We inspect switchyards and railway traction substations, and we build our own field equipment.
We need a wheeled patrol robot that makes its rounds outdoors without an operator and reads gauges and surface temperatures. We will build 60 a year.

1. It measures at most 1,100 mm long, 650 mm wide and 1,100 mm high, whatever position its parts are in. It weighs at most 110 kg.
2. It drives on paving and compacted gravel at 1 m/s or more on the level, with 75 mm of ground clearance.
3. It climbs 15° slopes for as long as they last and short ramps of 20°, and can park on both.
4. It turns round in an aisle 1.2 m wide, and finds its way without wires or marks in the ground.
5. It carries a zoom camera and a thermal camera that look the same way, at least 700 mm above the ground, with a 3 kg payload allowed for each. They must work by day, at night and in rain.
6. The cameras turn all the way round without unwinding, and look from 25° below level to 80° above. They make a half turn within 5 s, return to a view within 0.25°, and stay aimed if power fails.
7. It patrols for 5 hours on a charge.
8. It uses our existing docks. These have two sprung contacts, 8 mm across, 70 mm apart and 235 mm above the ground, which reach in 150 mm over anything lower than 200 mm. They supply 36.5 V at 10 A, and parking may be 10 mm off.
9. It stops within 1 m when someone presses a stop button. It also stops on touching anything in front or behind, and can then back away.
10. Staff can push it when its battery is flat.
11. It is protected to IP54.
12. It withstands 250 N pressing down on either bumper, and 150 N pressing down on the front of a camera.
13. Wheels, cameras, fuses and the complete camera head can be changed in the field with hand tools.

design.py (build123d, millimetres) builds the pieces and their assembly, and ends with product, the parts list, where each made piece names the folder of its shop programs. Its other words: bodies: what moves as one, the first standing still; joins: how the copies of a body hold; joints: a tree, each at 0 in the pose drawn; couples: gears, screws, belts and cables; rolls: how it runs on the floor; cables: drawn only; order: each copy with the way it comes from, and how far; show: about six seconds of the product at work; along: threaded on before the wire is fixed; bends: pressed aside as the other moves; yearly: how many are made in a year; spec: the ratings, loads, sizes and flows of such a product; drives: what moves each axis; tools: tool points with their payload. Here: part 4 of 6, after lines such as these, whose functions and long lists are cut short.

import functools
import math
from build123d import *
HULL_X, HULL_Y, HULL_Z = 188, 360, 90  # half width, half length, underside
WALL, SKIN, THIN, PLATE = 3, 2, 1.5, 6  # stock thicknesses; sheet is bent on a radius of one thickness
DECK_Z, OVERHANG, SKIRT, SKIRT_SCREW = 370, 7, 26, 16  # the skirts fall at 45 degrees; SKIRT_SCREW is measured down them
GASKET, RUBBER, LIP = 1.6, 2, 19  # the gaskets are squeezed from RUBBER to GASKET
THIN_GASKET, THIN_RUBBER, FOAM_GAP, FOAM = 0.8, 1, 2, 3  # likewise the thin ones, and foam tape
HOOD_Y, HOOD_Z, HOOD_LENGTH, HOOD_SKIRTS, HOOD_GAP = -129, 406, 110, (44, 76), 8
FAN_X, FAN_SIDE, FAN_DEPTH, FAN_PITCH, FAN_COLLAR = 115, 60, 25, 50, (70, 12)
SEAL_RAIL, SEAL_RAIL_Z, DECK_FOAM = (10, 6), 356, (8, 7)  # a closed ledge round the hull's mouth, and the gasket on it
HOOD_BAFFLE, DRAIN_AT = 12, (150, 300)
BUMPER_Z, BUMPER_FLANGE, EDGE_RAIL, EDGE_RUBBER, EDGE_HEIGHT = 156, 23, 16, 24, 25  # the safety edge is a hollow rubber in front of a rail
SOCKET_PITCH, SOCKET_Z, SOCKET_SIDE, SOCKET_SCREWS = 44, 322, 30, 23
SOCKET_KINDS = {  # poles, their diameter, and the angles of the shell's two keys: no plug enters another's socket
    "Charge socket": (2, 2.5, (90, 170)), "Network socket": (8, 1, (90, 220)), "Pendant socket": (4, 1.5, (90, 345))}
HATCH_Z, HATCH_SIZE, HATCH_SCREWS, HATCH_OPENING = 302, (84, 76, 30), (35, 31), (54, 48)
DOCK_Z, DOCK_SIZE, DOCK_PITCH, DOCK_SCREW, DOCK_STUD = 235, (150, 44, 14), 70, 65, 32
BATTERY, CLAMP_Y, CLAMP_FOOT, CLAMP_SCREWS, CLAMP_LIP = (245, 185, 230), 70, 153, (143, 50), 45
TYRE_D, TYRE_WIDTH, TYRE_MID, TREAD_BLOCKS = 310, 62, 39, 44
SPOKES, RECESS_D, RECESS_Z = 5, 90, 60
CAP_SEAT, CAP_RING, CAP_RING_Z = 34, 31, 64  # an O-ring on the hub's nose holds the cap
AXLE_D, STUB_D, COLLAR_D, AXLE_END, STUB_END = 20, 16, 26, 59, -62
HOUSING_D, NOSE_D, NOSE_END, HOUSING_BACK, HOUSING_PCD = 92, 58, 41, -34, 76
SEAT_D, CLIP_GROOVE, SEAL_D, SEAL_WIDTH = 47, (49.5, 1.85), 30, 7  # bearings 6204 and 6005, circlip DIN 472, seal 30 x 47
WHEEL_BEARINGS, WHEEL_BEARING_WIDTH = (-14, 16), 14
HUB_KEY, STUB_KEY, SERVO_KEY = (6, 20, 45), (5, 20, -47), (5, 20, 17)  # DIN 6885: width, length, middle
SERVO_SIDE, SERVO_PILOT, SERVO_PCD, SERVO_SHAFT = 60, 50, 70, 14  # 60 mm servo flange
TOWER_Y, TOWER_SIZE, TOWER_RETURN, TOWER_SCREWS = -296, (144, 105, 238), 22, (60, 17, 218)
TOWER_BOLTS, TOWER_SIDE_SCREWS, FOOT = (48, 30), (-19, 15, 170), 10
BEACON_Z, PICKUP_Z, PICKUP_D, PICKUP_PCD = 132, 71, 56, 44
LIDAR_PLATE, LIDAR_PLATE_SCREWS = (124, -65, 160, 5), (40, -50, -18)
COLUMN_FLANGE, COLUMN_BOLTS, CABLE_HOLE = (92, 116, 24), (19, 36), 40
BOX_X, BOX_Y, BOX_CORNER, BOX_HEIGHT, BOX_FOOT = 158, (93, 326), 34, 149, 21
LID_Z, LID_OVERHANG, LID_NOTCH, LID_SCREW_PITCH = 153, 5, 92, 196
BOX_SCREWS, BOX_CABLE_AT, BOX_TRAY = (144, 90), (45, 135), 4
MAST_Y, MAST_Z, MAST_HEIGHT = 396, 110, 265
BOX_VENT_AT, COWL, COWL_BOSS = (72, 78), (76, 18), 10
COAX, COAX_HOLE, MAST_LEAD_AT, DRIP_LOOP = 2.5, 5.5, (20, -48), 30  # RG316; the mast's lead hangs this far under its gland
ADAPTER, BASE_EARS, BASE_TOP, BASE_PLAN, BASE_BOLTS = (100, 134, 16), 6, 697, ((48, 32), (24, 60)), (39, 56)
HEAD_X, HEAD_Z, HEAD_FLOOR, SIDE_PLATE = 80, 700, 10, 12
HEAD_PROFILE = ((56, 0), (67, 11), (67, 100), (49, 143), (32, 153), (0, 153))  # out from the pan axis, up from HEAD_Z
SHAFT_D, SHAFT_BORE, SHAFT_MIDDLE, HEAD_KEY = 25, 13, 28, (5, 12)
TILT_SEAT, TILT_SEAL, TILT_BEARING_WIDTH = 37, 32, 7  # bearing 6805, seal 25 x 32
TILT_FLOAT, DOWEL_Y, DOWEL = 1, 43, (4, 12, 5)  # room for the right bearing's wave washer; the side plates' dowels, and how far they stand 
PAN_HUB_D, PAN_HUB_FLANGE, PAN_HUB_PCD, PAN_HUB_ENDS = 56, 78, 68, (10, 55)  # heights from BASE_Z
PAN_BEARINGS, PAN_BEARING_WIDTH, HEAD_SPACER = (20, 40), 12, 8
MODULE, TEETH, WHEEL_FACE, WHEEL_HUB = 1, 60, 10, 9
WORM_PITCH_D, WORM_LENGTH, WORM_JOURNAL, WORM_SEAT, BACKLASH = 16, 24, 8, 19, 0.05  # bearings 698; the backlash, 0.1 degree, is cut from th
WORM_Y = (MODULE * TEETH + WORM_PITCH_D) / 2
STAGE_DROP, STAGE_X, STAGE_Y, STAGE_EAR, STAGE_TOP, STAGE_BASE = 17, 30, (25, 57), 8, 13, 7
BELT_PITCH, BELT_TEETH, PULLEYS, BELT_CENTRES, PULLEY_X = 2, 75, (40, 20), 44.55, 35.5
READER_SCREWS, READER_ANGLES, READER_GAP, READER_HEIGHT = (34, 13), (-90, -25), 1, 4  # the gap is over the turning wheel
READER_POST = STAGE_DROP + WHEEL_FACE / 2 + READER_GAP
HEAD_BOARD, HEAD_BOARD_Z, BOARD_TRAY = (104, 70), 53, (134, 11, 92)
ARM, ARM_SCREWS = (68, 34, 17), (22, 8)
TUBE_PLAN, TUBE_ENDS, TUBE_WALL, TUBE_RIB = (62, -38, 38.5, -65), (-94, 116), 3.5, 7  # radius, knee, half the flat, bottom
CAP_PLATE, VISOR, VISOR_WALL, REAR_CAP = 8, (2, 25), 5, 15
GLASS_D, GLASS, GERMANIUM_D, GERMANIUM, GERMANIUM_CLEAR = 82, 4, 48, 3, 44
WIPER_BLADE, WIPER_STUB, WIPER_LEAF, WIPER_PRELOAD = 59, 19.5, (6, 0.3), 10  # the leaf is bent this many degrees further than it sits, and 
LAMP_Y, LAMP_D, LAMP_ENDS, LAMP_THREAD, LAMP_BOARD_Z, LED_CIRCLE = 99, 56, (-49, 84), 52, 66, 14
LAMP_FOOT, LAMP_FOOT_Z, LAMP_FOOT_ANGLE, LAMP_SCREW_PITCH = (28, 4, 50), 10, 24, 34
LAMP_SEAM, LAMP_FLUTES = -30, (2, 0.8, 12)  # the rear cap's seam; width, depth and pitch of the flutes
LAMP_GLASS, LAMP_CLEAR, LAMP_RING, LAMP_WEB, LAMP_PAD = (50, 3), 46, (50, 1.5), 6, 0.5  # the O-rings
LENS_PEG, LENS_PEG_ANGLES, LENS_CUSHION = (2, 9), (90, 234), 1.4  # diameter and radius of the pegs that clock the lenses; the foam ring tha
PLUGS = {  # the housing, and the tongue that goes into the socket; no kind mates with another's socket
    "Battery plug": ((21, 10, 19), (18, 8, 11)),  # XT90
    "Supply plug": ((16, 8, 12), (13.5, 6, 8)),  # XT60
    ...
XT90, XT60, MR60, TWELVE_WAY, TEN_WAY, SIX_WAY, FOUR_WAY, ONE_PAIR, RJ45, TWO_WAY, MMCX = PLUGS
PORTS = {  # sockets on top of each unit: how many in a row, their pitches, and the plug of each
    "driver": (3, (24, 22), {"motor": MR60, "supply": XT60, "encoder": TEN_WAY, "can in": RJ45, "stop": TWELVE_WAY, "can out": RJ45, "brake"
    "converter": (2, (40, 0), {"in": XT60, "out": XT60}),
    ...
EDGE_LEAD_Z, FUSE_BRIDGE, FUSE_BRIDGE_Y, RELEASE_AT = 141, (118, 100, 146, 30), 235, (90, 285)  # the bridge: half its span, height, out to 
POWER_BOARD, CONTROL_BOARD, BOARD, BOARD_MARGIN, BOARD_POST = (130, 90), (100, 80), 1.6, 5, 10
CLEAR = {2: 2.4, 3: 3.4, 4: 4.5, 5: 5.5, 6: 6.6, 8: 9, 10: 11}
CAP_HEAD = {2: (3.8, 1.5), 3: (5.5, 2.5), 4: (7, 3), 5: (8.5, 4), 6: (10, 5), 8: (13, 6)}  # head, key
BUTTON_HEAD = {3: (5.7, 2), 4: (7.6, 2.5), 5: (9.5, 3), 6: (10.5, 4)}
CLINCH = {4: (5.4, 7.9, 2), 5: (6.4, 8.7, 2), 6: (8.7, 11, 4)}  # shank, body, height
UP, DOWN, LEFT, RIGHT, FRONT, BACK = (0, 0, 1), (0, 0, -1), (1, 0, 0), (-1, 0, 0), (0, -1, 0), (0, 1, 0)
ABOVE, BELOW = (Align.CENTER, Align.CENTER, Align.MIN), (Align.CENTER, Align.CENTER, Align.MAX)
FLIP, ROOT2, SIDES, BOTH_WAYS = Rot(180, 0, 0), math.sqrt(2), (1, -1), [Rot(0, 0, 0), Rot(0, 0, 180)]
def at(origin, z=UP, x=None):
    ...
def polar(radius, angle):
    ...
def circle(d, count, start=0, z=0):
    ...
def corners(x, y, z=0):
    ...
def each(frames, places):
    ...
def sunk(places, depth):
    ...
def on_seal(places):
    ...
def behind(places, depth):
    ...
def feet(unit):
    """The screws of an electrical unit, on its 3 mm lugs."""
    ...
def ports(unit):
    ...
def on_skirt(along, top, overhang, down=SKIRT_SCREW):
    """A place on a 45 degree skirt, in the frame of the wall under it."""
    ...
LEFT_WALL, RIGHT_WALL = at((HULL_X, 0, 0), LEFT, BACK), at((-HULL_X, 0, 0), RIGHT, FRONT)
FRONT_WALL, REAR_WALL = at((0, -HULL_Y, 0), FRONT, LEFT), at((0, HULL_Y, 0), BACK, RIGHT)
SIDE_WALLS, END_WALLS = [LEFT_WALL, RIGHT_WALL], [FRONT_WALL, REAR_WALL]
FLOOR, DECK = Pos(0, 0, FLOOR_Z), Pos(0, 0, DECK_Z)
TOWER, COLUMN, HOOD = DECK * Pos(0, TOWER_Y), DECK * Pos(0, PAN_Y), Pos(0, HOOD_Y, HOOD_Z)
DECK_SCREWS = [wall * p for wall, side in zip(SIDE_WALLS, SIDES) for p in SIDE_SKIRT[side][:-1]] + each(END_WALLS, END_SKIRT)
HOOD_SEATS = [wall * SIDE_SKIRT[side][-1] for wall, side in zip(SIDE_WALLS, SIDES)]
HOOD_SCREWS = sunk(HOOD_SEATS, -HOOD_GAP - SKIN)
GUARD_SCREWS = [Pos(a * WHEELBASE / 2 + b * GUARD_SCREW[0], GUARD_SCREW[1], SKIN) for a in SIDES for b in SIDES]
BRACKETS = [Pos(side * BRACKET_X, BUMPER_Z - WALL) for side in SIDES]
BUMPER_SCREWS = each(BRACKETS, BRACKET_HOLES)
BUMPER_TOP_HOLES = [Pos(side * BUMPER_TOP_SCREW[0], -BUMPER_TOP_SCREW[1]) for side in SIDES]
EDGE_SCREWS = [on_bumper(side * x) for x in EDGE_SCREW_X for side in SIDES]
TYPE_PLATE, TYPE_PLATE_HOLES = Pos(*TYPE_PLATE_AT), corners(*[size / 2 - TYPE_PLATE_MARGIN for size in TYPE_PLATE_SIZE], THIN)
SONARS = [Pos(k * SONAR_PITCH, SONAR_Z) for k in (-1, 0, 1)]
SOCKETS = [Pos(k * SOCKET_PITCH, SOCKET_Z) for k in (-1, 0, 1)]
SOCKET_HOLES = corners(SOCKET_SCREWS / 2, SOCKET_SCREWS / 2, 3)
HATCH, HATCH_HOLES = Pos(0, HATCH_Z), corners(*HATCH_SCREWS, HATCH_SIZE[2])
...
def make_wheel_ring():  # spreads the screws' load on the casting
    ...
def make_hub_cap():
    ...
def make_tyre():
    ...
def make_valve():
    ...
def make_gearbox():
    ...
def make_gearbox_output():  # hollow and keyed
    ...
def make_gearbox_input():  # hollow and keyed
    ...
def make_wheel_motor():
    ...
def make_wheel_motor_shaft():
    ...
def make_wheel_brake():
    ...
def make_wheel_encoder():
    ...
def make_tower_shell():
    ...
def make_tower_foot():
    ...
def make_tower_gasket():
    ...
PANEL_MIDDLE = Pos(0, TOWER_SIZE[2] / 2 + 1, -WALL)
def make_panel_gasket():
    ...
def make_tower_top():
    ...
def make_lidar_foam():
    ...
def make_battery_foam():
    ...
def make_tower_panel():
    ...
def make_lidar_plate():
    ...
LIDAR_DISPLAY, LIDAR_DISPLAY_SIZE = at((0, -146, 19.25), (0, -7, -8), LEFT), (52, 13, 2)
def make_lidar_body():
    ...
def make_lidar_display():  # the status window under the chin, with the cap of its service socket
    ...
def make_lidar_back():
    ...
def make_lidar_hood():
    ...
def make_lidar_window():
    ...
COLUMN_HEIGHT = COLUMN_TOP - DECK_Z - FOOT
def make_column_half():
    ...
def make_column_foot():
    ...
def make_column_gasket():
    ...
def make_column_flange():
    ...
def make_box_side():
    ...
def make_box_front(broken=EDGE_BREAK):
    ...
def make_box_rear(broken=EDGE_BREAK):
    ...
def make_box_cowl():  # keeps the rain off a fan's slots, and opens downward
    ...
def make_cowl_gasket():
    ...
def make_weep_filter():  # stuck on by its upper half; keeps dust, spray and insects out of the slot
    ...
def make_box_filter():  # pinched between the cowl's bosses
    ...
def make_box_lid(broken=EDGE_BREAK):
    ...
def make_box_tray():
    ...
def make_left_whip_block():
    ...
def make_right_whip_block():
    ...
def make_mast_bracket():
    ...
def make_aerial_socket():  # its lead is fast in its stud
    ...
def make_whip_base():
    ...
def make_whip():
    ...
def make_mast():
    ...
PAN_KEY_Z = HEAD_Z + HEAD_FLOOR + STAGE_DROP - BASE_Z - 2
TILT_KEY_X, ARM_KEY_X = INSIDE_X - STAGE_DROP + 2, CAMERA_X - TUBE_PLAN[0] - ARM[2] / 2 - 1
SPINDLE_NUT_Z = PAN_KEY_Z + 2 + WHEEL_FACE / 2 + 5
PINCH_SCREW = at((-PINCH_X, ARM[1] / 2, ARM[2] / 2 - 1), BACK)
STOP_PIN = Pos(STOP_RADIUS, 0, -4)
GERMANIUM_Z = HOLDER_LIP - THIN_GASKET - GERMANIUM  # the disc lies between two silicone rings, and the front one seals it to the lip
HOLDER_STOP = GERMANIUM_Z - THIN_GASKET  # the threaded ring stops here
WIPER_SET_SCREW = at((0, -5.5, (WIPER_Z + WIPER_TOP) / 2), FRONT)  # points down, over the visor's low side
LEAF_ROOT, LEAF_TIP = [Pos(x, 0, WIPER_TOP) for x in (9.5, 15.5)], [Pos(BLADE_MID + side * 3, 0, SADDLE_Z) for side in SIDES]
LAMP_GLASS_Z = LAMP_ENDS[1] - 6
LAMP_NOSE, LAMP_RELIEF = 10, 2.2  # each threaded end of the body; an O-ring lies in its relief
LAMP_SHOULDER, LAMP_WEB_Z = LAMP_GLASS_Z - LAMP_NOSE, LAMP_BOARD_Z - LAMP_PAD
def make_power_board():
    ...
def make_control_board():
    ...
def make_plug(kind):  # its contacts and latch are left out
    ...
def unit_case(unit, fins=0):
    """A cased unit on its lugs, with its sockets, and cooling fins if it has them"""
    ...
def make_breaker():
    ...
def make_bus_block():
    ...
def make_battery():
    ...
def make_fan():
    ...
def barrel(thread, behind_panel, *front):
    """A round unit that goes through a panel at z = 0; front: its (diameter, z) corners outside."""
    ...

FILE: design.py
def make_sonar():
    return barrel(18, 34, (24, 0), (24, 3, 1), (16, 3), (15, 1.5), (0, 1.5))


def make_stop_body():
    return barrel(22, 47, (29.5, 0), (29.5, 11, 1), (0, 11))


def dome(d, start, side, top):
    """A round cap: straight up to side, then domed."""
    with BuildPart() as cap:
        with BuildSketch(Plane.XZ):
            with BuildLine():
                Polyline((0, top), (0, start), (d / 2, start), (d / 2, side))
                EllipticalCenterArc((0, side), d / 2, top - side, start_angle=0, arc_size=90)
            make_face()
        revolve(axis=Axis.Z)
    return cap.part


def make_stop_head():
    with BuildPart() as head:
        add(dome(42, 25, 30, 36))
        boss(20, 11, 25)
    return head.part


def make_start_button():
    return barrel(22, 32, (29, 0), (29, 9, 1.5), (21, 9), (21, 8), (19, 8), (19, 10, 0.5), (0, 10))


def make_key_switch():
    with BuildPart() as switch:
        add(barrel(22, 40, (28, 0), (28, 8, 1.5), (16, 8), (16, 12), (0, 12)))
        block(4, 22, 12, 27, 1.5)
    return switch.part


def make_beacon():
    return barrel(22, 36, (44, 0), (44, 12), (0, 12))


def make_beacon_lens():
    return dome(46, 12, 17, 38)


def make_pickup():
    with BuildPart() as pickup:
        revolve(turned_section((0, -8), (10, -8), (10, 0), (PICKUP_D, 0), (PICKUP_D, 3, 0.5), (0, 3)), Axis.Z)
        add(dome(37, 3, 8, 20))
        boss(14, 15, 22)
        drill(PICKUP_HOLES, CLEAR[3], 3)
    return pickup.part


def make_pickup_seal():  # it closes round the screws too
    with BuildPart() as seal:
        add(ring(12, PICKUP_D - 1, THIN_RUBBER))
        drill(PICKUP_HOLES, 3, 3)
    return seal.part


def make_tower_module():
    with BuildPart() as module:
        block(44, 60, -SKIN - 18, -SKIN, 3)
        drill(sunk(SIDE_HOLES, SKIN), 4, 8)
    return module.part


def make_socket(kind):
    poles, pin, keys = SOCKET_KINDS[kind]
    with BuildPart() as socket:
        block(SOCKET_SIDE, SOCKET_SIDE, 0, 3, 3)
        boss(20, -16, 12)
        drill(SOCKET_HOLES, CLEAR[3], 3)
        boss(16, 3, 12, mode=Mode.SUBTRACT)  # mouth, keys and contacts lie under the cap
        with Locations(*[Rot(0, 0, angle) * Pos(7.5, 0, 3) for angle in keys]):
            Box(2, 2, 8.5, align=ABOVE)
        drill(circle(8, poles, z=3), pin, 8)
    return socket.part


def make_socket_gasket():
    with BuildPart() as gasket:
        block(SOCKET_SIDE, SOCKET_SIDE, 0, THIN_RUBBER, 3)
        boss(20.5, 0, THIN_RUBBER, mode=Mode.SUBTRACT)
        drill(SOCKET_HOLES, CLEAR[3], 3)
    return gasket.part


def make_socket_cap():
    with BuildPart() as cap:
        revolve(turned_section((19.4, 5), (24, 5), (24, 17, 1.5), (6, 17), (6, 20), (0, 20), (0, 12), (19.4, 12)), Axis.Z)
    return cap.part

# ================================================================ standard parts
@functools.cache
def screw(standard, d, length):
    """A screw with its head's bearing face on z = 0; a countersunk or set screw has its top there."""
    tip = [(0, -length), (d, -length, 0.12 * d)]
    if standard == "ISO4762":
        head, key = CAP_HEAD[d]
        top, rest = d, [(d, 0), (head, 0), (head, d, 0.1 * d)]
    elif standard == "ISO7380":
        head, key = BUTTON_HEAD[d]
        top, rest = 0.55 * d, [(d, 0), (head, 0), (head, 0.1 * d), (0.88 * head, 0.27 * d), (0.68 * head, 0.44 * d), (0.45 * head, 0.55 * d)]
    elif standard == "ISO10642":
        top, key, rest = 0, BUTTON_HEAD[d][1], [(d, -0.62 * d), (2.24 * d, 0)]
    else:
        top, key, rest = 0, d / 2, [(d, 0)]
    with BuildPart() as part:
        revolve(turned_section(*tip, *rest, (0, top)), Axis.Z)
        hexagon(key, top - 0.45 * d, top, Mode.SUBTRACT)
    return part.part


@functools.cache
def clinch_nut(d):
    shank, body, height = CLINCH[d]
    with BuildPart() as nut:
        revolve(turned_section((d, -0.9), (shank, -0.9), (shank, 0), (body, 0), (body, height), (d, height)), Axis.Z)
    return nut.part


def nut(d, across, height):
    with BuildPart() as part:
        hexagon(across, 0, height)
        boss(d, 0, height, mode=Mode.SUBTRACT)
    return part.part


def ring(inner, outer, length):
    with BuildPart() as part:
        boss(outer, 0, length)
        boss(inner, 0, length, mode=Mode.SUBTRACT)
    return part.part


def post(length):
    """A male-female hexagon standoff M3."""
    with BuildPart() as part:
        hexagon(5.5, 0, length)
        boss(3, -6, 0)
        drill([Pos(0, 0, length)], 3, 7)
    return part.part


def inner_ring(bore, outside, width):
    return sleeve(bore, bore + 0.32 * (outside - bore), width, 0.3)


def outer_ring(bore, outside, width):
    return sleeve(bore + 0.34 * (outside - bore), outside, width, 0.3)


def key(width, length):
    with BuildPart() as part:
        with BuildSketch():
            SlotOverall(length, width)
        extrude(amount=width)
    return part.part


def shaft_seal(d, outside, width):
    """Its air side lies on z = 0."""
    r = (outside - d) / 2
    with BuildPart() as seal:
        revolve(turned_section((d + 0.5 * r, 0), (outside, 0, 0.4), (outside, width, 0.4), (outside - 0.5 * r, width), (outside - 0.5 * r, 0.3 * width), (d + 0.8 * r, 0.3 * width),
                               (d + 0.8 * r, 0.9 * width), (d + 0.3 * r, 0.9 * width), (d, 0.7 * width)), Axis.Z)
    return seal.part


def make_circlip():
    with BuildPart() as clip:
        with BuildSketch():
            Circle(CLIP_GROOVE[0] / 2)
            with Locations((0, -0.8)):
                Circle(CLIP_GROOVE[0] / 2 - 3.6, mode=Mode.SUBTRACT)
            with Locations(*[polar(21, -90 + side * 17) for side in SIDES]):
                Circle(3)
                Circle(1.25, mode=Mode.SUBTRACT)
            Rectangle(7.3, CLIP_GROOVE[0], align=(Align.CENTER, Align.MAX), mode=Mode.SUBTRACT)
        extrude(amount=1.75)
    return clip.part


def o_ring(bore, cord):
    with BuildPart() as part:
        Torus((bore + cord) / 2, cord / 2)
    return part.part


def gland(cable_d):  # drawn tightened on its cable
    with BuildPart() as part:
        revolve(turned_section((cable_d, -8), (12, -8), (12, 5.5), (16.7, 5.5), (16.7, 16), (12, 22), (cable_d, 22)), Axis.Z)
        boss(18, 0, 1.5)
        hexagon(15, 1.5, 4.5)
        boss(cable_d, 0, 4.5, mode=Mode.SUBTRACT)
    return part.part


def bush(bore, d, length):
    """A flanged rubber bush that is pressed into a hole of that diameter."""
    with BuildPart() as part:
        revolve(turned_section((bore, -length), (d + 0.4, -length, 0.4), (d + 0.4, 0), (1.2 * d + 1, 0), (1.2 * d + 1, 1), (bore, 1, 0.3)), Axis.Z)
    return part.part


# ================================================================ where every copy stands
def heights(zs):
    return [Pos(0, 0, z) for z in zs]


BUMPERS = [Rot(0, 0, turn) * Pos(0, -HULL_Y, BUMPER_Z) for turn in (0, 180)]
DECK_SEAT = on_skirt(0, DECK_Z, OVERHANG) * Pos(0, 0, -WALL)
RAIL_SEAT = Pos(0, SEAL_RAIL_Z + SEAL_RAIL[1] / 2, -WALL)
SPINDLE = BASE * Rot(0, 0, -90)
UNIT_PLACES = {"driver": each(SIDE_WALLS, WALL_DRIVERS), "chopper": [LEFT_WALL * WALL_CHOPPER], **{unit: each([FLOOR], places) for unit, places in (FLOOR_UNITS | CLAMP_UNITS).items()},
               "bus": [FLOOR * BRIDGE * Pos(0, 0, FUSE_BRIDGE[1])], "battery": [FLOOR * Pos(0, 0, SKIN) * BATTERY_SOCKET],
               **{unit: each([DECK], places) for unit, places in BOX_UNITS.items()}}
PLUGGED = {kind: [(unit, k, frame * place) for unit in PORTS for k, frame in enumerate(UNIT_PLACES[unit]) for name, place in ports(unit).items() if PORTS[unit][2][name] == kind] for kind in PLUGS}
RELEASE_SEAT = REAR_WALL * SERVICE_HATCH * RELEASE
GLAND_SEATS = [*each(END_WALLS, [EDGE_LEAD]), DECK * MAST_BRACKET * MAST_COAX]
WORM_BEARINGS = each(STAGES, [WORM * Pos(0, 0, STAGE_X - 6), WORM * Pos(0, 0, 6 - STAGE_X) * FLIP])
WORM_PULLEYS, MOTOR_PULLEYS = each(STAGES, [WORM * Pos(0, 0, PULLEY_X)]), each(STAGES, [STEPPER * Pos(0, 0, PULLEY_X - STAGE_X)])

PLACES = {
    # hull
    "Floor": [FLOOR],
    "Drive plate": sunk(SIDE_WALLS, WALL),
    "Left wall": [LEFT_WALL],
    "Right wall": [RIGHT_WALL],
    "Front wall": [FRONT_WALL],
    "Rear wall": [REAR_WALL],
    "Side rail": each(SIDE_WALLS, [RAIL_SEAT]),
    "End rail": each(END_WALLS, [RAIL_SEAT]),
    "Drain plug": behind([FLOOR * Pos(*DRAIN_AT)], PLATE),
    "Lip nut": behind(DECK_SCREWS + HOOD_SEATS, 2 * WALL + GASKET),
    "Bumper nut": behind(each(END_WALLS, BUMPER_SCREWS), 2 * WALL),
    "Cover nut": behind(each([LEFT_WALL * HATCH], HATCH_HOLES), HATCH_SIZE[2] + WALL),
    "Hatch nut": behind(each([REAR_WALL * SERVICE_HATCH], SERVICE_HOLES), 2 * WALL + GASKET),
    "Left guard": [LEFT_WALL],
    "Right guard": [RIGHT_WALL],
    "Guard screw": each(SIDE_WALLS, GUARD_SCREWS),
    "Bumper plate": BUMPERS,
    "Bumper bracket": each(END_WALLS, BRACKETS),
    "Bumper gusset": each(each(END_WALLS, BRACKETS), [at((WALL / 2, 0, 0), RIGHT, UP)]),
    "Bumper wing": each(sunk(BUMPERS, BUMPER_FLANGE - WALL / 2), [Rot(0, 0, 0), Rot(0, 180, 0)]),
    "Bracket nut": behind(each(BUMPERS, BUMPER_TOP_HOLES), 2 * WALL),
    "Bracket screw": each(BUMPERS, BUMPER_TOP_HOLES),
    "Edge rail": BUMPERS,
    "Safety edge": BUMPERS,
    "Edge screw": each(BUMPERS, sunk(EDGE_SCREWS, -WALL)),
    "Bumper screw": each(END_WALLS, BUMPER_SCREWS),
    "Breaker gasket": sunk([LEFT_WALL * HATCH], -THIN_GASKET),
    "Breaker cover": [LEFT_WALL * HATCH],
    "Breaker cover screw": each([LEFT_WALL * HATCH], HATCH_HOLES),
    "Sonar seal": each([FRONT_WALL], SONARS),
    "Sonar": on_seal(each([FRONT_WALL], SONARS)),
    "Sonar nut": behind(each([FRONT_WALL], SONARS), WALL),
    "Type plate": [FRONT_WALL * TYPE_PLATE],
    "Type plate screw": each([FRONT_WALL * TYPE_PLATE], TYPE_PLATE_HOLES),
    "Socket gasket": each([RIGHT_WALL], SOCKETS),
    **{kind: on_seal([RIGHT_WALL * place]) for kind, place in zip(SOCKET_KINDS, SOCKETS)},
    "Socket cap": on_seal(each([RIGHT_WALL], SOCKETS)),
    "Socket screw": on_seal(each(each([RIGHT_WALL], SOCKETS), SOCKET_HOLES)),
    "Hatch gasket": [REAR_WALL * SERVICE_HATCH],
    "Service hatch": [REAR_WALL * SERVICE_HATCH],
    "Hatch screw": each([REAR_WALL * SERVICE_HATCH], SERVICE_HOLES),
    "Dock block nut": behind(each([REAR_WALL * DOCK], DOCK_HOLES), DOCK_SIZE[2] + THIN_GASKET + WALL),
    "Dock gasket": [REAR_WALL * DOCK],
    "Dock O-ring": sunk(each([REAR_WALL * DOCK], DOCK_CONTACTS), GASKET / 2),
    "Dock block": [REAR_WALL * DOCK],
    "Dock contact": each([REAR_WALL * DOCK], DOCK_CONTACTS),
    "Dock washer": behind(each([REAR_WALL * DOCK], DOCK_CONTACTS), DOCK_SIZE[2]),
    "Dock contact nut": behind(each([REAR_WALL * DOCK], DOCK_CONTACTS), DOCK_SIZE[2] + 2),
    "Dock lug nut": behind(each([REAR_WALL * DOCK], DOCK_CONTACTS), DOCK_SIZE[2] + 8.8),
    "Dock block screw": each([REAR_WALL * DOCK], DOCK_HOLES),
    # wheel drives
    "Bearing housing": DRIVES,
    "Housing O-ring": sunk(DRIVES, WALL + PLATE - 3),
    "Housing screw": each(DRIVES, HOUSING_SCREWS),
    "Wheel bearing outer": each(DRIVES, heights(WHEEL_BEARINGS)),
    "Wheel bearing inner": each(WHEELS, heights(WHEEL_BEARINGS)),
    "Housing spacer": DRIVES,
    "Axle spacer": WHEELS,
    "Wheel circlip": sunk(DRIVES, -WHEEL_BEARINGS[1] - WHEEL_BEARING_WIDTH),
    "Wheel seal": behind(DRIVES, -NOSE_END),
    "Axle": WHEELS,
    "Stub key": each(WHEELS, [key_at(STUB_D, STUB_KEY[0], STUB_KEY[2])]),
    "Hub key": each(WHEELS, [key_at(AXLE_D, HUB_KEY[0], HUB_KEY[2])]),
    "Gearbox": each(DRIVES, [GEARBOX]),
    "Gearbox output": each(WHEELS, [GEARBOX]),
    "Gearbox input": each(DRIVES, [SERVO]),
    "Gearbox screw": each(each(DRIVES, [GEARBOX]), SERVO_SCREWS),
    "Wheel motor": each(DRIVES, [SERVO]),
    "Wheel motor shaft": each(DRIVES, [SERVO]),
    "Wheel motor key": each(DRIVES, [SERVO * key_at(SERVO_SHAFT, SERVO_KEY[0], SERVO_KEY[2])]),
    "Wheel brake": each(DRIVES, [SERVO]),
    "Wheel encoder": each(DRIVES, [SERVO]),
    "Wheel motor screw": each(each(DRIVES, [SERVO]), SERVO_SCREWS),
    "Hub": WHEELS,
    "Axle washer": sunk(WHEELS, -AXLE_END - 1),
    "Axle lock washer": sunk(WHEELS, -AXLE_END - 5),
    "Axle screw": sunk(WHEELS, -AXLE_END - 7.5),
    "Rim": WHEELS,
    "Valve": each(WHEELS, [VALVE]),
    "Tyre": sunk(WHEELS, -TYRE_MID),
    "Wheel ring": sunk(WHEELS, -RECESS_Z),
    "Wheel screw": each(WHEELS, WHEEL_SCREWS),
    "Cap O-ring": sunk(WHEELS, -CAP_RING_Z),
    "Hub cap": sunk(WHEELS, -RECESS_Z),
    # electrics in the hull
    "Servo driver": UNIT_PLACES["driver"],
    "Driver screw": each(UNIT_PLACES["driver"], feet("driver")),
    "Converter 24 V": UNIT_PLACES["converter"][:1],
    "Converter 12 V": UNIT_PLACES["converter"][1:],
    "Contactor": UNIT_PLACES["contactor"],
    "Bus block": UNIT_PLACES["bus"],
    "Safety relay": UNIT_PLACES["relay"],
    "Charge switch": UNIT_PLACES["charge"],
    "Brake chopper": UNIT_PLACES["chopper"],
    "Chopper screw": each(UNIT_PLACES["chopper"], feet("chopper")),
    "Brake buffer": UNIT_PLACES["buffer"],
    "Brake block": UNIT_PLACES["brakes"],
    "Fuse bridge": [FLOOR * BRIDGE],
    "Bridge screw": each([FLOOR], BRIDGE_SCREWS),
    "Bus block screw": each(UNIT_PLACES["bus"], feet("bus")),
    "Floor screw": each([FLOOR], unit_screws(FLOOR_UNITS)),
    "Board post": each([FLOOR], BOARD_POSTS),
    "Power board": sunk([FLOOR * POWER_BOARD_AT], -BOARD_POST),
    "Control board": sunk([FLOOR * CONTROL_BOARD_AT], -BOARD_POST),
    "Board screw": sunk(each([FLOOR], BOARD_POSTS), -BOARD_POST - BOARD),
    "Battery tray": [FLOOR],
    "Battery": sunk([FLOOR], -SKIN),
    "Battery clamp": each([FLOOR], BOTH_WAYS),
    "Battery foam": each(each([FLOOR], BOTH_WAYS), [Pos(CLAMP_X - CLAMP_LIP + 18, 0, CLAMP_TOP - WALL) * FLIP]),
    "Clamp screw": each([FLOOR], CLAMP_HOLES),
    "Breaker": UNIT_PLACES["breaker"],
    "Inertial unit": UNIT_PLACES["imu"],
    "Clamp unit screw": each([FLOOR], unit_screws(CLAMP_UNITS)),
    **{kind: [place for *_, place in some] for kind, some in PLUGGED.items()},
    "Gland seal": GLAND_SEATS,
    "Edge gland": on_seal(GLAND_SEATS[:2]),
    "Gland nut": behind(GLAND_SEATS[:2], WALL) + behind(GLAND_SEATS[2:], SKIN),
    # deck
    "Side gasket": [LEFT_WALL * DECK_SEAT, RIGHT_WALL * DECK_SEAT * Pos(0, 0, -GASKET) * Rot(0, 180, 0)],
    "End gasket": each(END_WALLS, [DECK_SEAT]),
    "Deck seal": heights([SEAL_RAIL_Z + SEAL_RAIL[1]]),
    "Deck": [DECK],
    "Deck screw": DECK_SCREWS,
    "Box nut": behind(each([DECK], BOX_HOLES), BOX_TRAY + SKIN + WALL),
    "Fan collar": each([DECK], FANS),
    "Fan": [DECK * FANS[0] * Pos(0, 0, -WALL), DECK * FANS[1] * Pos(0, 0, -WALL - FAN_DEPTH) * FLIP],
    "Fan screw": each(each([DECK], FANS), FAN_HOLES),
    "Filter": each([DECK], FANS),
    "Deck sleeve": [*behind([TOWER, COLUMN], 2 * WALL), *behind([DECK * Pos(*BOX_CABLE_AT)], WALL)],
    "Hood spacer": HOOD_SEATS,
    "Vent hood": [HOOD],
    "Hood baffle": [HOOD * at((-HOOD_BAFFLE / 2, 0, 0), LEFT, BACK)],
    "Hood screw": HOOD_SCREWS,
    "Button seal": each([DECK], BUTTONS) + [TOWER * TOWER_FRONT * BEACON, RELEASE_SEAT],
    "Stop button": on_seal([DECK * BUTTONS[0]]),
    "Stop button head": on_seal([DECK * BUTTONS[0]]),
    "Start button": on_seal([DECK * BUTTONS[1]]),
    "Key switch": on_seal([DECK * BUTTONS[2]]),
    "Release switch": on_seal([RELEASE_SEAT]),
    "Button nut": behind(each([DECK], BUTTONS) + [TOWER * TOWER_FRONT * BEACON, RELEASE_SEAT], WALL),
    # tower and lidar
    "Tower channel": sunk([TOWER], WALL),
    "Tower shell": [TOWER],
    "Tower foot": sunk([TOWER], -GASKET),
    "Tower gasket": [TOWER],
    "Tower washer": each([TOWER], corners(*TOWER_BOLTS)),
    "Tower top": sunk([TOWER], -TOWER_SIZE[2]),
    "Tower bolt": each([TOWER], UNDER_TOWER),
    "Panel nut": behind(each([TOWER * TOWER_FRONT], PANEL_SCREWS), WALL + THIN_GASKET + SKIN),
    "Lidar plate nut": behind(each([TOWER * TOWER_BACK], PLATE_HOLES), LIDAR_PLATE[3] + SKIN),
    "Audio module": [TOWER * TOWER_SIDES[0]],
    "Surge protector": [TOWER * TOWER_SIDES[1]],
    "Tower side screw": each(each([TOWER], TOWER_SIDES), SIDE_HOLES),
    "Panel gasket": [TOWER * TOWER_FRONT * PANEL_MIDDLE],
    "Tower panel": [TOWER * TOWER_FRONT],
    "Panel screw": each([TOWER * TOWER_FRONT], PANEL_SCREWS),
    "Beacon": on_seal([TOWER * TOWER_FRONT * BEACON]),
    "Beacon lens": on_seal([TOWER * TOWER_FRONT * BEACON]),
    "Microphone seal": [TOWER * TOWER_FRONT * PICKUP],
    "Microphone": on_seal([TOWER * TOWER_FRONT * PICKUP]),
    "Microphone screw": on_seal(each([TOWER * TOWER_FRONT * PICKUP], PICKUP_HOLES)),
    "Lidar foam": sunk([TOWER * LIDAR_WAY], -TOWER_SIZE[2]),
    "Lidar plate": [TOWER * TOWER_BACK],
    "Lidar plate screw": each([TOWER * TOWER_BACK], PLATE_HOLES + LIDAR_HOLES),
    "Lidar back": [LIDAR],
    "Lidar body": [LIDAR],
    "Lidar hood": [LIDAR],
    "Lidar window": [LIDAR],
    "Lidar display": [LIDAR * LIDAR_DISPLAY],
    # column and rear box
    "Column channel": sunk([COLUMN], WALL),
    "Column half": [COLUMN, COLUMN * Rot(0, 0, 180)],
    "Column foot": sunk([COLUMN], -GASKET),
    "Column gasket": [COLUMN],
    "Column washer": each([COLUMN], corners(*COLUMN_BOLTS)),
    "Column flange": sunk([COLUMN], -COLUMN_HEIGHT),
    "Column bolt": each([COLUMN], UNDER_COLUMN),
    "Box side": each([DECK], BOX_SIDES),
    "Box front": [DECK * at((0, BOX_Y[0], 0), FRONT, LEFT)],
    "Box rear": [DECK],
    "Lid nut": behind(each([DECK], LID_SCREWS), 2 * SKIN + GASKET),
    "Mast bracket nut": behind(each([DECK * MAST_BRACKET], MAST_HOLES), WALL + SKIN),
    "Box fan": [DECK * BOX_VENTS[0] * Pos(0, 0, -SKIN - FAN_DEPTH) * FLIP, DECK * BOX_VENTS[1] * Pos(0, 0, -SKIN)],
    "Weep filter": each([DECK], WEEPS),
    "Cowl gasket": each([DECK], BOX_VENTS),
    "Box filter": on_seal(each([DECK], BOX_VENTS)),
    "Box cowl": on_seal(each([DECK], BOX_VENTS)),
    "Cowl screw": sunk(each(each([DECK], BOX_VENTS), FAN_HOLES), -THIN_GASKET - COWL[1]),
    "Box tray": [DECK],
    "Box screw": each([DECK], BOX_HOLES),
    "Computer": UNIT_PLACES["computer"],
    "Radio": UNIT_PLACES["radio"],
    "Network switch": UNIT_PLACES["switch"],
    "Tray screw": each([DECK], unit_screws(BOX_UNITS)),
    "Left whip block": [DECK],
    "Right whip block": [DECK],
    "Whip block screw": each(each([DECK], WING_FACES), WING_HOLES),
    "Aerial socket": each([DECK], [*WHIPS, Pos(0, MAST_Y, MAST_Z)]),
    "Whip base": each([DECK], WHIPS),
    "Whip": each([DECK], WHIPS),
    "Mast bracket": [DECK * MAST_BRACKET],
    "Mast bracket screw": each([DECK * MAST_BRACKET], MAST_HOLES),
    "Mast antenna": [DECK * Pos(0, MAST_Y, MAST_Z)],
    "Mast nut": behind([DECK * Pos(0, MAST_Y, MAST_Z)], WALL),
    "Mast gland": on_seal(GLAND_SEATS[2:]),
    "Aerial bush": sunk(each([DECK], WING_COAX), -SKIN),
    "Lid gasket": sunk(each(each([DECK], BOX_SIDES), [on_skirt(0, LID_Z, LID_OVERHANG, SKIRT_SCREW - 2)]), SKIN),
    "Box lid": sunk([DECK], -LID_Z),
    "Front foam": behind([DECK * Pos(0, BOX_Y[0] + 1, LID_Z)], SKIN),
    "Rear foam": [DECK * Pos(0, 0, LID_Z - SKIN - FOAM)],
    "Lid screw": each([DECK], LID_SCREWS),
    # pan axis
    "Adapter": [BASE],
    "Adapter O-ring": sunk([BASE], GASKET / 2) + sunk([BASE], ADAPTER[2] - GASKET / 2),
    "Adapter bolt": each([BASE], corners(*COLUMN_BOLTS, -9)),
    "Pan base": [BASE],
    "Base bolt": each([BASE], corners(*BASE_BOLTS, BASE_EARS)),
    "Spindle": [SPINDLE],
    "Spindle screw": each([SPINDLE], SPINDLE_SCREWS),
    "Pan hub": [BASE],
    "Pan hub screw": each([HEAD], PAN_HUB_SCREWS),
    "Pan bearing outer": each([BASE], heights(PAN_BEARINGS)),
    "Pan bearing inner": each([BASE], heights(PAN_BEARINGS)),
    "Hub spacer": sunk([BASE], -PAN_BEARINGS[0] - PAN_BEARING_WIDTH),
    "Shaft spacer": [BASE * Pos(0, 0, PAN_BEARINGS[0] + PAN_BEARING_WIDTH), STAGES[1] * Pos(0, 0, -STAGE_DROP)],
    "Pan circlip": behind([BASE], -PAN_BEARINGS[0]),
    "Pan seal": sunk([BASE], -PAN_HUB_ENDS[0]),
    "Spindle nut": sunk([BASE], -SPINDLE_NUT_Z),
    "Slip ring": [SPINDLE * SLIP_RING],
    "Slip ring rotor": [SPINDLE * SLIP_RING],
    "Slip ring screw": each([SPINDLE * SLIP_RING], SLIP_RING_SCREWS),
    "Cage post": each([SPINDLE], CAGE_POSTS),
    "Cage plate": [SPINDLE * CAGE],
    "Cage screw": each([SPINDLE * CAGE], CAGE_HOLES),
    "Head socket": [SPINDLE * CAGE],
    "Head socket nut": behind([SPINDLE * CAGE], SKIN),
    "Head plug": [SPINDLE * CAGE],
    "Head floor": [HEAD],
    "Plate dowel": sunk(DOWELS, DOWEL[1] - DOWEL[2]),
    "Cleat": CLEATS,
    "Cleat foot screw": sunk(each(CLEATS, CLEAT_FOOT_HOLES), -HEAD_FLOOR),
    "Left plate": HEAD_SIDES[:1],
    "Right plate": HEAD_SIDES[1:],
    "Side plate screw": sunk(CLEAT_SIDE_SCREWS, 4.5),
    "Cover tape": [HEAD * Pos(side * (HEAD_X - SIDE_PLATE / 2), 0) for side in SIDES],
    "Seam seal": sunk([HEAD], -HEAD_PROFILE[-1][1]),
    "Floor cord": each(COVERS, [at((-INSIDE_X, 1.2 - HEAD_PROFILE[0][0], 3.9), LEFT)]),
    "Head cover": COVERS,
    "Head cover screw": each(COVERS, COVER_HOLES),
    "Board tray": [TRAY],
    "Board tray screw": sunk(each(CLEATS, CLEAT_END_HOLES), -SKIN),
    "Tray standoff": each([TRAY], HEAD_BOARD_HOLES),
    "Head board": [TRAY * Pos(0, HEAD_BOARD_Z, 8)],
    "Head board screw": sunk(each([TRAY], HEAD_BOARD_HOLES), -8 - BOARD),
    # worm stages: the first copies pan, the second tilt
    "Worm wheel": each(STAGES, [Rot(0, 0, 180)]),
    "Head key": [SPINDLE * key_at(SHAFT_D, HEAD_KEY[0], PAN_KEY_Z)] + [TILT * key_at(SHAFT_D, HEAD_KEY[0], x) for x in (TILT_KEY_X, ARM_KEY_X, -ARM_KEY_X)],
    "Worm": each(STAGES, [WORM]),
    "Worm bracket": STAGES,
    "Stage screw": each(STAGES, STAGE_HOLES),
    "Worm bearing outer": WORM_BEARINGS,
    "Worm bearing inner": WORM_BEARINGS,
    "Motor plate": each(STAGES, EAR_FACES[:1]),
    "End plate": sunk(each(STAGES, EAR_FACES[1:]), WALL),
    "Ear screw": each(STAGES, sunk(each(EAR_FACES[:1], EAR_HOLES), -WALL) + behind(each(EAR_FACES[1:], EAR_HOLES), WALL)),
    "Stepper": each(STAGES, [STEPPER]),
    "Stepper shaft": each(STAGES, [STEPPER]),
    "Stepper screw": each(each(STAGES, [STEPPER]), STEPPER_SCREWS),
    "Worm pulley": WORM_PULLEYS,
    "Motor pulley": MOTOR_PULLEYS,
    "Worm pulley screw": each(WORM_PULLEYS, [at((WORM_JOURNAL / 2 + 4.5, 0, 3.5), LEFT)]),
    "Motor pulley screw": each(MOTOR_PULLEYS, [at((7, 0, 3.5), LEFT)]),
    "Belt": each(STAGES, [at((PULLEY_X + 11.5, WORM_Y, 0), LEFT, UP)]),
    "Encoder ring": sunk(STAGES, -WHEEL_FACE / 2),
    "Encoder reader": READERS,
    "Reader post": sunk(each(READERS, READER_HOLES), READER_POST),
    "Reader screw": sunk(each(READERS, READER_HOLES), -READER_HEIGHT),
    # tilt axis and cameras
    "Tilt shaft": [TILT],
    "Tilt bearing outer": behind(HEAD_SIDES, SIDE_PLATE - TILT_BEARING_WIDTH),
    "Tilt bearing inner": behind(HEAD_SIDES, SIDE_PLATE - TILT_BEARING_WIDTH),
    "Wave washer": sunk(HEAD_SIDES[1:], SIDE_PLATE - TILT_BEARING_WIDTH),
    "Tilt seal": behind(HEAD_SIDES, 0),
    "Tilt arm": ARMS,
    "Stop pin": each(ARMS, [STOP_PIN]),
    "Arm screw": sunk(each(ARMS, ARM_HOLES), 4.5),
    "Pinch screw": each(ARMS, [PINCH_SCREW]),
    "Shaft end seal": sunk(ARMS, RUBBER - ARM[2]),

    "Thermal tube": [THERMAL],
    "Visible tube": [VISIBLE],
    "Camera bush": sunk(ARMS, -ARM[2] - TUBE_RIB),
    "Thermal shield": [THERMAL],
    "Visible shield": [VISIBLE],
    "Shield screw": each(CAMERAS, SHIELD_HOLES),
    "Thermal cap": [THERMAL * FRONT_CAP],
    "Visible cap": [VISIBLE * FRONT_CAP],
    "Rear cap": each(CAMERAS, [REAR_CAP_AT]),
    "Cap gasket": each(CAMERAS, [FRONT_CAP, REAR_CAP_AT]),
    "Cap screw": sunk(each(each(CAMERAS, [FRONT_CAP, REAR_CAP_AT]), CAP_HOLES), -CAP_PLATE),
    "Sled": each(CAMERAS, [SLED]),
    "Sled screw": each(each(CAMERAS, [SLED]), SLED_HOLES),
    "Sled pillar": each(each(CAMERAS, [SLED]), SLED_PILLARS),
    "Pillar screw": sunk(each(each(CAMERAS, [SLED]), SLED_PILLARS), -SKIN),
    "Tube floor screw": each(CAMERAS, UNDER_SLED),
    "Thermal camera": [THERMAL],
    "Zoom camera": [VISIBLE],
    "Zoom lens": [VISIBLE],
    "Window glass": [VISIBLE * WINDOW],
    "Window holder": [THERMAL * WINDOW],
    "Germanium window": sunk([THERMAL * WINDOW], -GERMANIUM_Z),
    "Window cushion": each([THERMAL * WINDOW], heights([GERMANIUM_Z + GERMANIUM - 0.1, HOLDER_STOP - 0.1])),
    "Window ring": sunk([THERMAL * WINDOW], 6 - HOLDER_STOP),
    "Wiper motor": [VISIBLE * WIPER],
    "Wiper shaft": [VISIBLE * WIPER],
    "Wiper seal": sunk([VISIBLE * WIPER], -CAP_PLATE),
    "Wiper nut": sunk([VISIBLE * WIPER], -CAP_PLATE - THIN_GASKET),
    "Wiper arm": [VISIBLE * WIPER],
    "Wiper spring": [VISIBLE * WIPER],
    "Wiper spine": [VISIBLE * WIPER],
    "Wiper blade": [VISIBLE * WIPER],
    "Leaf screw": sunk(each([VISIBLE * WIPER], LEAF_ROOT), -WIPER_LEAF[1]),
    "Blade screw": sunk(each([VISIBLE * WIPER], LEAF_TIP), -WIPER_LEAF[1]),
    "Wiper screw": [VISIBLE * WIPER * WIPER_SET_SCREW],
    "Lamp foot": [VISIBLE],
    "Lamp foot screw": each([VISIBLE], FOOT_HOLES),
    "Lamp bush": [VISIBLE * at((0, TUBE_PLAN[0] - TUBE_RIB - 0.3, LAMP_FOOT_Z), FRONT)],
    "Lamp body": [VISIBLE * LAMP],
    "Lamp screw": sunk(each([VISIBLE], LAMP_HOLES), -3.5),
    "Lamp pad": sunk([VISIBLE * LAMP], -LAMP_WEB_Z),
    "Lamp board": sunk([VISIBLE * LAMP], -LAMP_BOARD_Z),
    "Lamp board screw": sunk(each([VISIBLE * LAMP], LAMP_BOARD_HOLES), -LAMP_BOARD_Z - BOARD),
    "Lens holder": sunk([VISIBLE * LAMP], -LAMP_BOARD_Z - BOARD),
    "LED lens": each(sunk([VISIBLE * LAMP], -LAMP_BOARD_Z - BOARD), LEDS),
    "Lens cushion": sunk([VISIBLE * LAMP], (LENS_CUSHION + RUBBER) / 2 - LAMP_GLASS_Z),
    "Lamp glass": sunk([VISIBLE * LAMP], -LAMP_GLASS_Z),
    "Lamp seal": sunk([VISIBLE * LAMP], 0.25 - LAMP_GLASS_Z - LAMP_GLASS[1]),
    "Lamp bezel": [VISIBLE * LAMP],
    "Lamp O-ring": each([VISIBLE * LAMP], heights([LAMP_SHOULDER + LAMP_RELIEF / 2, LAMP_SEAM - LAMP_RELIEF / 2])),
    "Lamp cap": [VISIBLE * LAMP],
}


def copies(name, piece):
    return [place * piece for place in PLACES[name]]


if __name__ == "__main__":
    assembly = Compound(children=[
        *copies("Floor", make_floor()),  # Floor
        *copies("Drive plate", make_drive_plate()),  # Drive plate
        *copies("Left wall", make_left_wall()),  # Left wall
        *copies("Right wall", make_right_wall()),  # Right wall
        *copies("Front wall", make_front_wall()),  # Front wall
        *copies("Rear wall", make_rear_wall()),  # Rear wall
        *copies("Side rail", make_side_rail()),  # Side rail
        *copies("End rail", make_end_rail()),  # End rail
        *copies("Drain plug", make_drain()),  # Drain plug
        *copies("Lip nut", clinch_nut(5)),  # Lip nut
        *copies("Bumper nut", clinch_nut(6)),  # Bumper nut
        *copies("Cover nut", clinch_nut(4)),  # Cover nut
        *copies("Hatch nut", clinch_nut(4)),  # Hatch nut
        *copies("Left guard", make_left_guard()),  # Left guard
        *copies("Right guard", make_right_guard()),  # Right guard
        *copies("Guard screw", screw("ISO7380", 5, 12)),  # Guard screw
        *copies("Bumper plate", make_bumper_plate()),  # Bumper plate
        *copies("Bumper bracket", make_bumper_bracket()),  # Bumper bracket
        *copies("Bumper gusset", make_bumper_gusset()),  # Bumper gusset
        *copies("Bumper wing", make_bumper_wing()),  # Bumper wing
        *copies("Bracket nut", clinch_nut(5)),  # Bracket nut
        *copies("Bracket screw", screw("ISO7380", 5, 10)),  # Bracket screw
        *copies("Edge rail", make_edge_rail()),  # Edge rail
        *copies("Safety edge", make_safety_edge()),  # Safety edge
        *copies("Edge screw", screw("ISO7380", 3, 6)),  # Edge screw
        *copies("Bumper screw", screw("ISO4762", 6, 12)),  # Bumper screw
        *copies("Breaker gasket", make_breaker_gasket()),  # Breaker gasket
        *copies("Breaker cover", make_breaker_cover()),  # Breaker cover
        *copies("Breaker cover screw", screw("ISO7380", 4, 35)),  # Breaker cover screw
        *copies("Sonar seal", ring(18, 24, THIN_RUBBER)),  # Sonar seal
        *copies("Sonar", make_sonar()),  # Sonar
        *copies("Sonar nut", nut(18, 24, 4)),  # Sonar nut
        *copies("Type plate", make_type_plate()),  # Type plate
        *copies("Type plate screw", screw("ISO7380", 3, 6)),  # Type plate screw
        *copies("Socket gasket", make_socket_gasket()),  # Socket gasket
        *copies("Charge socket", make_socket("Charge socket")),  # Charge socket
        *copies("Network socket", make_socket("Network socket")),  # Network socket
        *copies("Pendant socket", make_socket("Pendant socket")),  # Pendant socket
        *copies("Socket cap", make_socket_cap()),  # Socket cap
        *copies("Socket screw", screw("ISO7380", 3, 8)),  # Socket screw
        *copies("Hatch gasket", make_hatch_gasket()),  # Hatch gasket
        *copies("Service hatch", make_service_hatch()),  # Service hatch
        *copies("Hatch screw", screw("ISO7380", 4, 10)),  # Hatch screw
        *copies("Dock block nut", clinch_nut(5)),  # Dock block nut
        *copies("Dock gasket", make_dock_gasket()),  # Dock gasket
        *copies("Dock O-ring", o_ring(8, 2)),  # Dock O-ring
        *copies("Dock block", make_dock_block()),  # Dock block
        *copies("Dock contact", make_dock_contact()),  # Dock contact
        *copies("Dock washer", ring(8.4, 24, 2)),  # Dock washer
        *copies("Dock contact nut", nut(8, 13, 6.8)),  # Dock contact nut
        *copies("Dock lug nut", nut(8, 13, 4)),  # Dock lug nut
        *copies("Dock block screw", screw("ISO4762", 5, 20)),  # Dock block screw
        *copies("Bearing housing", make_bearing_housing()),  # Bearing housing
        *copies("Housing O-ring", o_ring(NOSE_D - 3, 2)),  # Housing O-ring
        *copies("Housing screw", screw("ISO4762", 8, 25)),  # Housing screw
        *copies("Wheel bearing outer", outer_ring(AXLE_D, SEAT_D, WHEEL_BEARING_WIDTH)),  # Wheel bearing outer
        *copies("Wheel bearing inner", inner_ring(AXLE_D, SEAT_D, WHEEL_BEARING_WIDTH)),  # Wheel bearing inner
        *copies("Housing spacer", make_housing_spacer()),  # Housing spacer
        *copies("Axle spacer", make_axle_spacer()),  # Axle spacer
        *copies("Wheel circlip", make_circlip()),  # Wheel circlip
        *copies("Wheel seal", shaft_seal(SEAL_D, SEAT_D, SEAL_WIDTH)),  # Wheel seal
        *copies("Axle", make_axle()),  # Axle
        *copies("Stub key", key(*STUB_KEY[:2])),  # Stub key
        *copies("Hub key", key(*HUB_KEY[:2])),  # Hub key
        *copies("Gearbox", make_gearbox()),  # Gearbox
        *copies("Gearbox output", make_gearbox_output()),  # Gearbox output
        *copies("Gearbox input", make_gearbox_input()),  # Gearbox input
        *copies("Gearbox screw", screw("ISO4762", 5, 16)),  # Gearbox screw
        *copies("Wheel motor", make_wheel_motor()),  # Wheel motor
        *copies("Wheel motor shaft", make_wheel_motor_shaft()),  # Wheel motor shaft
        *copies("Wheel motor key", key(*SERVO_KEY[:2])),  # Wheel motor key
        *copies("Wheel brake", make_wheel_brake()),  # Wheel brake
        *copies("Wheel encoder", make_wheel_encoder()),  # Wheel encoder
        *copies("Wheel motor screw", screw("ISO4762", 5, 16)),  # Wheel motor screw
        *copies("Hub", make_hub()),  # Hub
        *copies("Axle washer", ring(8.4, 23, 4)),  # Axle washer
        *copies("Axle lock washer", ring(8.7, 13.5, 2.5)),  # Axle lock washer
        *copies("Axle screw", screw("ISO4762", 8, 20)),  # Axle screw
        *copies("Rim", make_rim()),  # Rim
        *copies("Valve", make_valve()),  # Valve
        *copies("Tyre", make_tyre()),  # Tyre
        *copies("Wheel ring", make_wheel_ring()),  # Wheel ring
        *copies("Wheel screw", screw("ISO7380", 6, 20)),  # Wheel screw
        *copies("Cap O-ring", o_ring(CAP_RING, 2)),  # Cap O-ring
        *copies("Hub cap", make_hub_cap()),  # Hub cap
        *copies("Servo driver", unit_case("driver", 2)),  # Servo driver
        *copies("Driver screw", screw("ISO4762", 4, 8)),  # Driver screw
        *copies("Converter 24 V", unit_case("converter", 4)),  # Converter 24 V
        *copies("Converter 12 V", unit_case("converter", 4)),  # Converter 12 V
        *copies("Contactor", unit_case("contactor")),  # Contactor
        *copies("Bus block", make_bus_block()),  # Bus block
        *copies("Safety relay", unit_case("relay")),  # Safety relay
        *copies("Charge switch", unit_case("charge")),  # Charge switch
        *copies("Brake chopper", unit_case("chopper", 2)),  # Brake chopper
        *copies("Chopper screw", screw("ISO4762", 4, 8)),  # Chopper screw
        *copies("Brake buffer", unit_case("buffer")),  # Brake buffer
        *copies("Brake block", unit_case("brakes")),  # Brake block
        *copies("Fuse bridge", make_fuse_bridge()),  # Fuse bridge
        *copies("Bridge screw", screw("ISO4762", 4, 8)),  # Bridge screw
        *copies("Bus block screw", screw("ISO4762", 3, 6)),  # Bus block screw
        *copies("Floor screw", screw("ISO4762", 4, 8)),  # Floor screw
        *copies("Board post", post(BOARD_POST)),  # Board post
        *copies("Power board", make_power_board()),  # Power board
        *copies("Control board", make_control_board()),  # Control board
        *copies("Board screw", screw("ISO4762", 3, 6)),  # Board screw
        *copies("Battery tray", make_battery_tray()),  # Battery tray
        *copies("Battery", make_battery()),  # Battery
        *copies("Battery clamp", make_battery_clamp()),  # Battery clamp
        *copies("Battery foam", make_battery_foam()),  # Battery foam
        *copies("Clamp screw", screw("ISO4762", 6, 12)),  # Clamp screw
        *copies("Breaker", make_breaker()),  # Breaker
        *copies("Inertial unit", unit_case("imu")),  # Inertial unit
        *copies("Clamp unit screw", screw("ISO4762", 3, 6)),  # Clamp unit screw
        *copies("Battery plug", make_plug(XT90)),  # Battery plug
        *copies("Supply plug", make_plug(XT60)),  # Supply plug
        *copies("Motor plug", make_plug(MR60)),  # Motor plug
        *copies("Interlock plug", make_plug(TWELVE_WAY)),  # Interlock plug
        *copies("Encoder plug", make_plug(TEN_WAY)),  # Encoder plug
        *copies("Hull plug", make_plug(SIX_WAY)),  # Hull plug
        *copies("Feed plug", make_plug(FOUR_WAY)),  # Feed plug
        *copies("Coil plug", make_plug(ONE_PAIR)),  # Coil plug
        *copies("Network plug", make_plug(RJ45)),  # Network plug
        *copies("Box plug", make_plug(TWO_WAY)),  # Box plug
        *copies("Aerial plug", make_plug(MMCX)),  # Aerial plug
        *copies("Gland seal", ring(12, 18, THIN_RUBBER)),  # Gland seal
        *copies("Edge gland", gland(4)),  # Edge gland
        *copies("Gland nut", nut(12, 17, 4)),  # Gland nut
        *copies("Side gasket", make_side_gasket()),  # Side gasket
        *copies("End gasket", make_end_gasket()),  # End gasket
        *copies("Deck seal", make_deck_seal()),  # Deck seal
        *copies("Deck", make_deck()),  # Deck
        *copies("Deck screw", screw("ISO4762", 5, 12)),  # Deck screw
        *copies("Box nut", clinch_nut(4)),  # Box nut
        *copies("Fan collar", make_fan_collar()),  # Fan collar
        *copies("Fan", make_fan()),  # Fan
        *copies("Fan screw", screw("ISO7380", 4, 12)),  # Fan screw
        *copies("Filter", make_filter()),  # Filter
        *copies("Deck sleeve", bush(37, CABLE_HOLE, 28)),  # Deck sleeve
        *copies("Hood spacer", ring(5.3, 10, HOOD_GAP)),  # Hood spacer
        *copies("Vent hood", make_vent_hood()),  # Vent hood
        *copies("Hood baffle", make_hood_baffle()),  # Hood baffle
        *copies("Hood screw", screw("ISO4762", 5, 20)),  # Hood screw
        *copies("Button seal", ring(22, 28, THIN_RUBBER)),  # Button seal
        *copies("Stop button", make_stop_body()),  # Stop button
        *copies("Stop button head", make_stop_head()),  # Stop button head
        *copies("Start button", make_start_button()),  # Start button
        *copies("Key switch", make_key_switch()),  # Key switch
        *copies("Release switch", make_key_switch()),  # Release switch
        *copies("Button nut", nut(22, 26, 4)),  # Button nut
        *copies("Tower channel", make_tower_channel()),  # Tower channel
        *copies("Tower shell", make_tower_shell()),  # Tower shell
        *copies("Tower foot", make_tower_foot()),  # Tower foot
        *copies("Tower gasket", make_tower_gasket()),  # Tower gasket
        *copies("Tower washer", ring(6.4, 12, GASKET)),  # Tower washer
        *copies("Tower top", make_tower_top()),  # Tower top
        *copies("Tower bolt", screw("ISO4762", 6, 16)),  # Tower bolt
        *copies("Panel nut", clinch_nut(4)),  # Panel nut
        *copies("Lidar plate nut", clinch_nut(6)),  # Lidar plate nut
        *copies("Audio module", make_tower_module()),  # Audio module
        *copies("Surge protector", make_tower_module()),  # Surge protector
        *copies("Tower side screw", screw("ISO7380", 4, 8)),  # Tower side screw
        *copies("Panel gasket", make_panel_gasket()),  # Panel gasket
        *copies("Tower panel", make_tower_panel()),  # Tower panel
        *copies("Panel screw", screw("ISO7380", 4, 8)),  # Panel screw
        *copies("Beacon", make_beacon()),  # Beacon
        *copies("Beacon lens", make_beacon_lens()),  # Beacon lens
        *copies("Microphone seal", make_pickup_seal()),  # Microphone seal
        *copies("Microphone", make_pickup()),  # Microphone
        *copies("Microphone screw", screw("ISO7380", 3, 8)),  # Microphone screw
        *copies("Lidar foam", make_lidar_foam()),  # Lidar foam
        *copies("Lidar plate", make_lidar_plate()),  # Lidar plate
        *copies("Lidar plate screw", screw("ISO7380", 6, 12)),  # Lidar plate screw
        *copies("Lidar back", make_lidar_back()),  # Lidar back
        *copies("Lidar body", make_lidar_body()),  # Lidar body
        *copies("Lidar hood", make_lidar_hood()),  # Lidar hood
        *copies("Lidar window", make_lidar_window()),  # Lidar window
        *copies("Lidar display", make_lidar_display()),  # Lidar display
        *copies("Column channel", make_column_channel()),  # Column channel
        *copies("Column half", make_column_half()),  # Column half
        *copies("Column foot", make_column_foot()),  # Column foot
        *copies("Column gasket", make_column_gasket()),  # Column gasket
        *copies("Column washer", ring(8.4, 16, GASKET)),  # Column washer
        *copies("Column flange", make_column_flange()),  # Column flange
        *copies("Column bolt", screw("ISO4762", 8, 20)),  # Column bolt
        *copies("Box side", make_box_side()),  # Box side
        *copies("Box front", make_box_front()),  # Box front
        *copies("Box rear", make_box_rear()),  # Box rear
        *copies("Lid nut", clinch_nut(4)),  # Lid nut
        *copies("Mast bracket nut", clinch_nut(4)),  # Mast bracket nut
        *copies("Box fan", make_fan()),  # Box fan
        *copies("Weep filter", make_weep_filter()),  # Weep filter
        *copies("Cowl gasket", make_cowl_gasket()),  # Cowl gasket
        *copies("Box filter", make_box_filter()),  # Box filter
        *copies("Box cowl", make_box_cowl()),  # Box cowl
        *copies("Cowl screw", screw("ISO7380", 4, 35)),  # Cowl screw
        *copies("Box tray", make_box_tray()),  # Box tray
        *copies("Box screw", screw("ISO4762", 4, 12)),  # Box screw
        *copies("Computer", unit_case("computer", 8)),  # Computer
        *copies("Radio", unit_case("radio")),  # Radio
        *copies("Network switch", unit_case("switch")),  # Network switch
        *copies("Tray screw", screw("ISO7380", 4, 8)),  # Tray screw
        *copies("Left whip block", make_left_whip_block()),  # Left whip block
        *copies("Right whip block", make_right_whip_block()),  # Right whip block
        *copies("Whip block screw", screw("ISO4762", 4, 10)),  # Whip block screw
        *copies("Aerial socket", make_aerial_socket()),  # Aerial socket
        *copies("Whip base", make_whip_base()),  # Whip base
        *copies("Whip", make_whip()),  # Whip
        *copies("Mast bracket", make_mast_bracket()),  # Mast bracket
        *copies("Mast bracket screw", screw("ISO7380", 4, 8)),  # Mast bracket screw
        *copies("Mast antenna", make_mast()),  # Mast antenna
        *copies("Mast nut", nut(10, 16, 5)),  # Mast nut
        *copies("Mast gland", gland(COAX)),  # Mast gland
        *copies("Aerial bush", bush(COAX, COAX_HOLE, SKIN)),  # Aerial bush
        *copies("Lid gasket", make_lid_gasket()),  # Lid gasket
        *copies("Box lid", make_box_lid()),  # Box lid
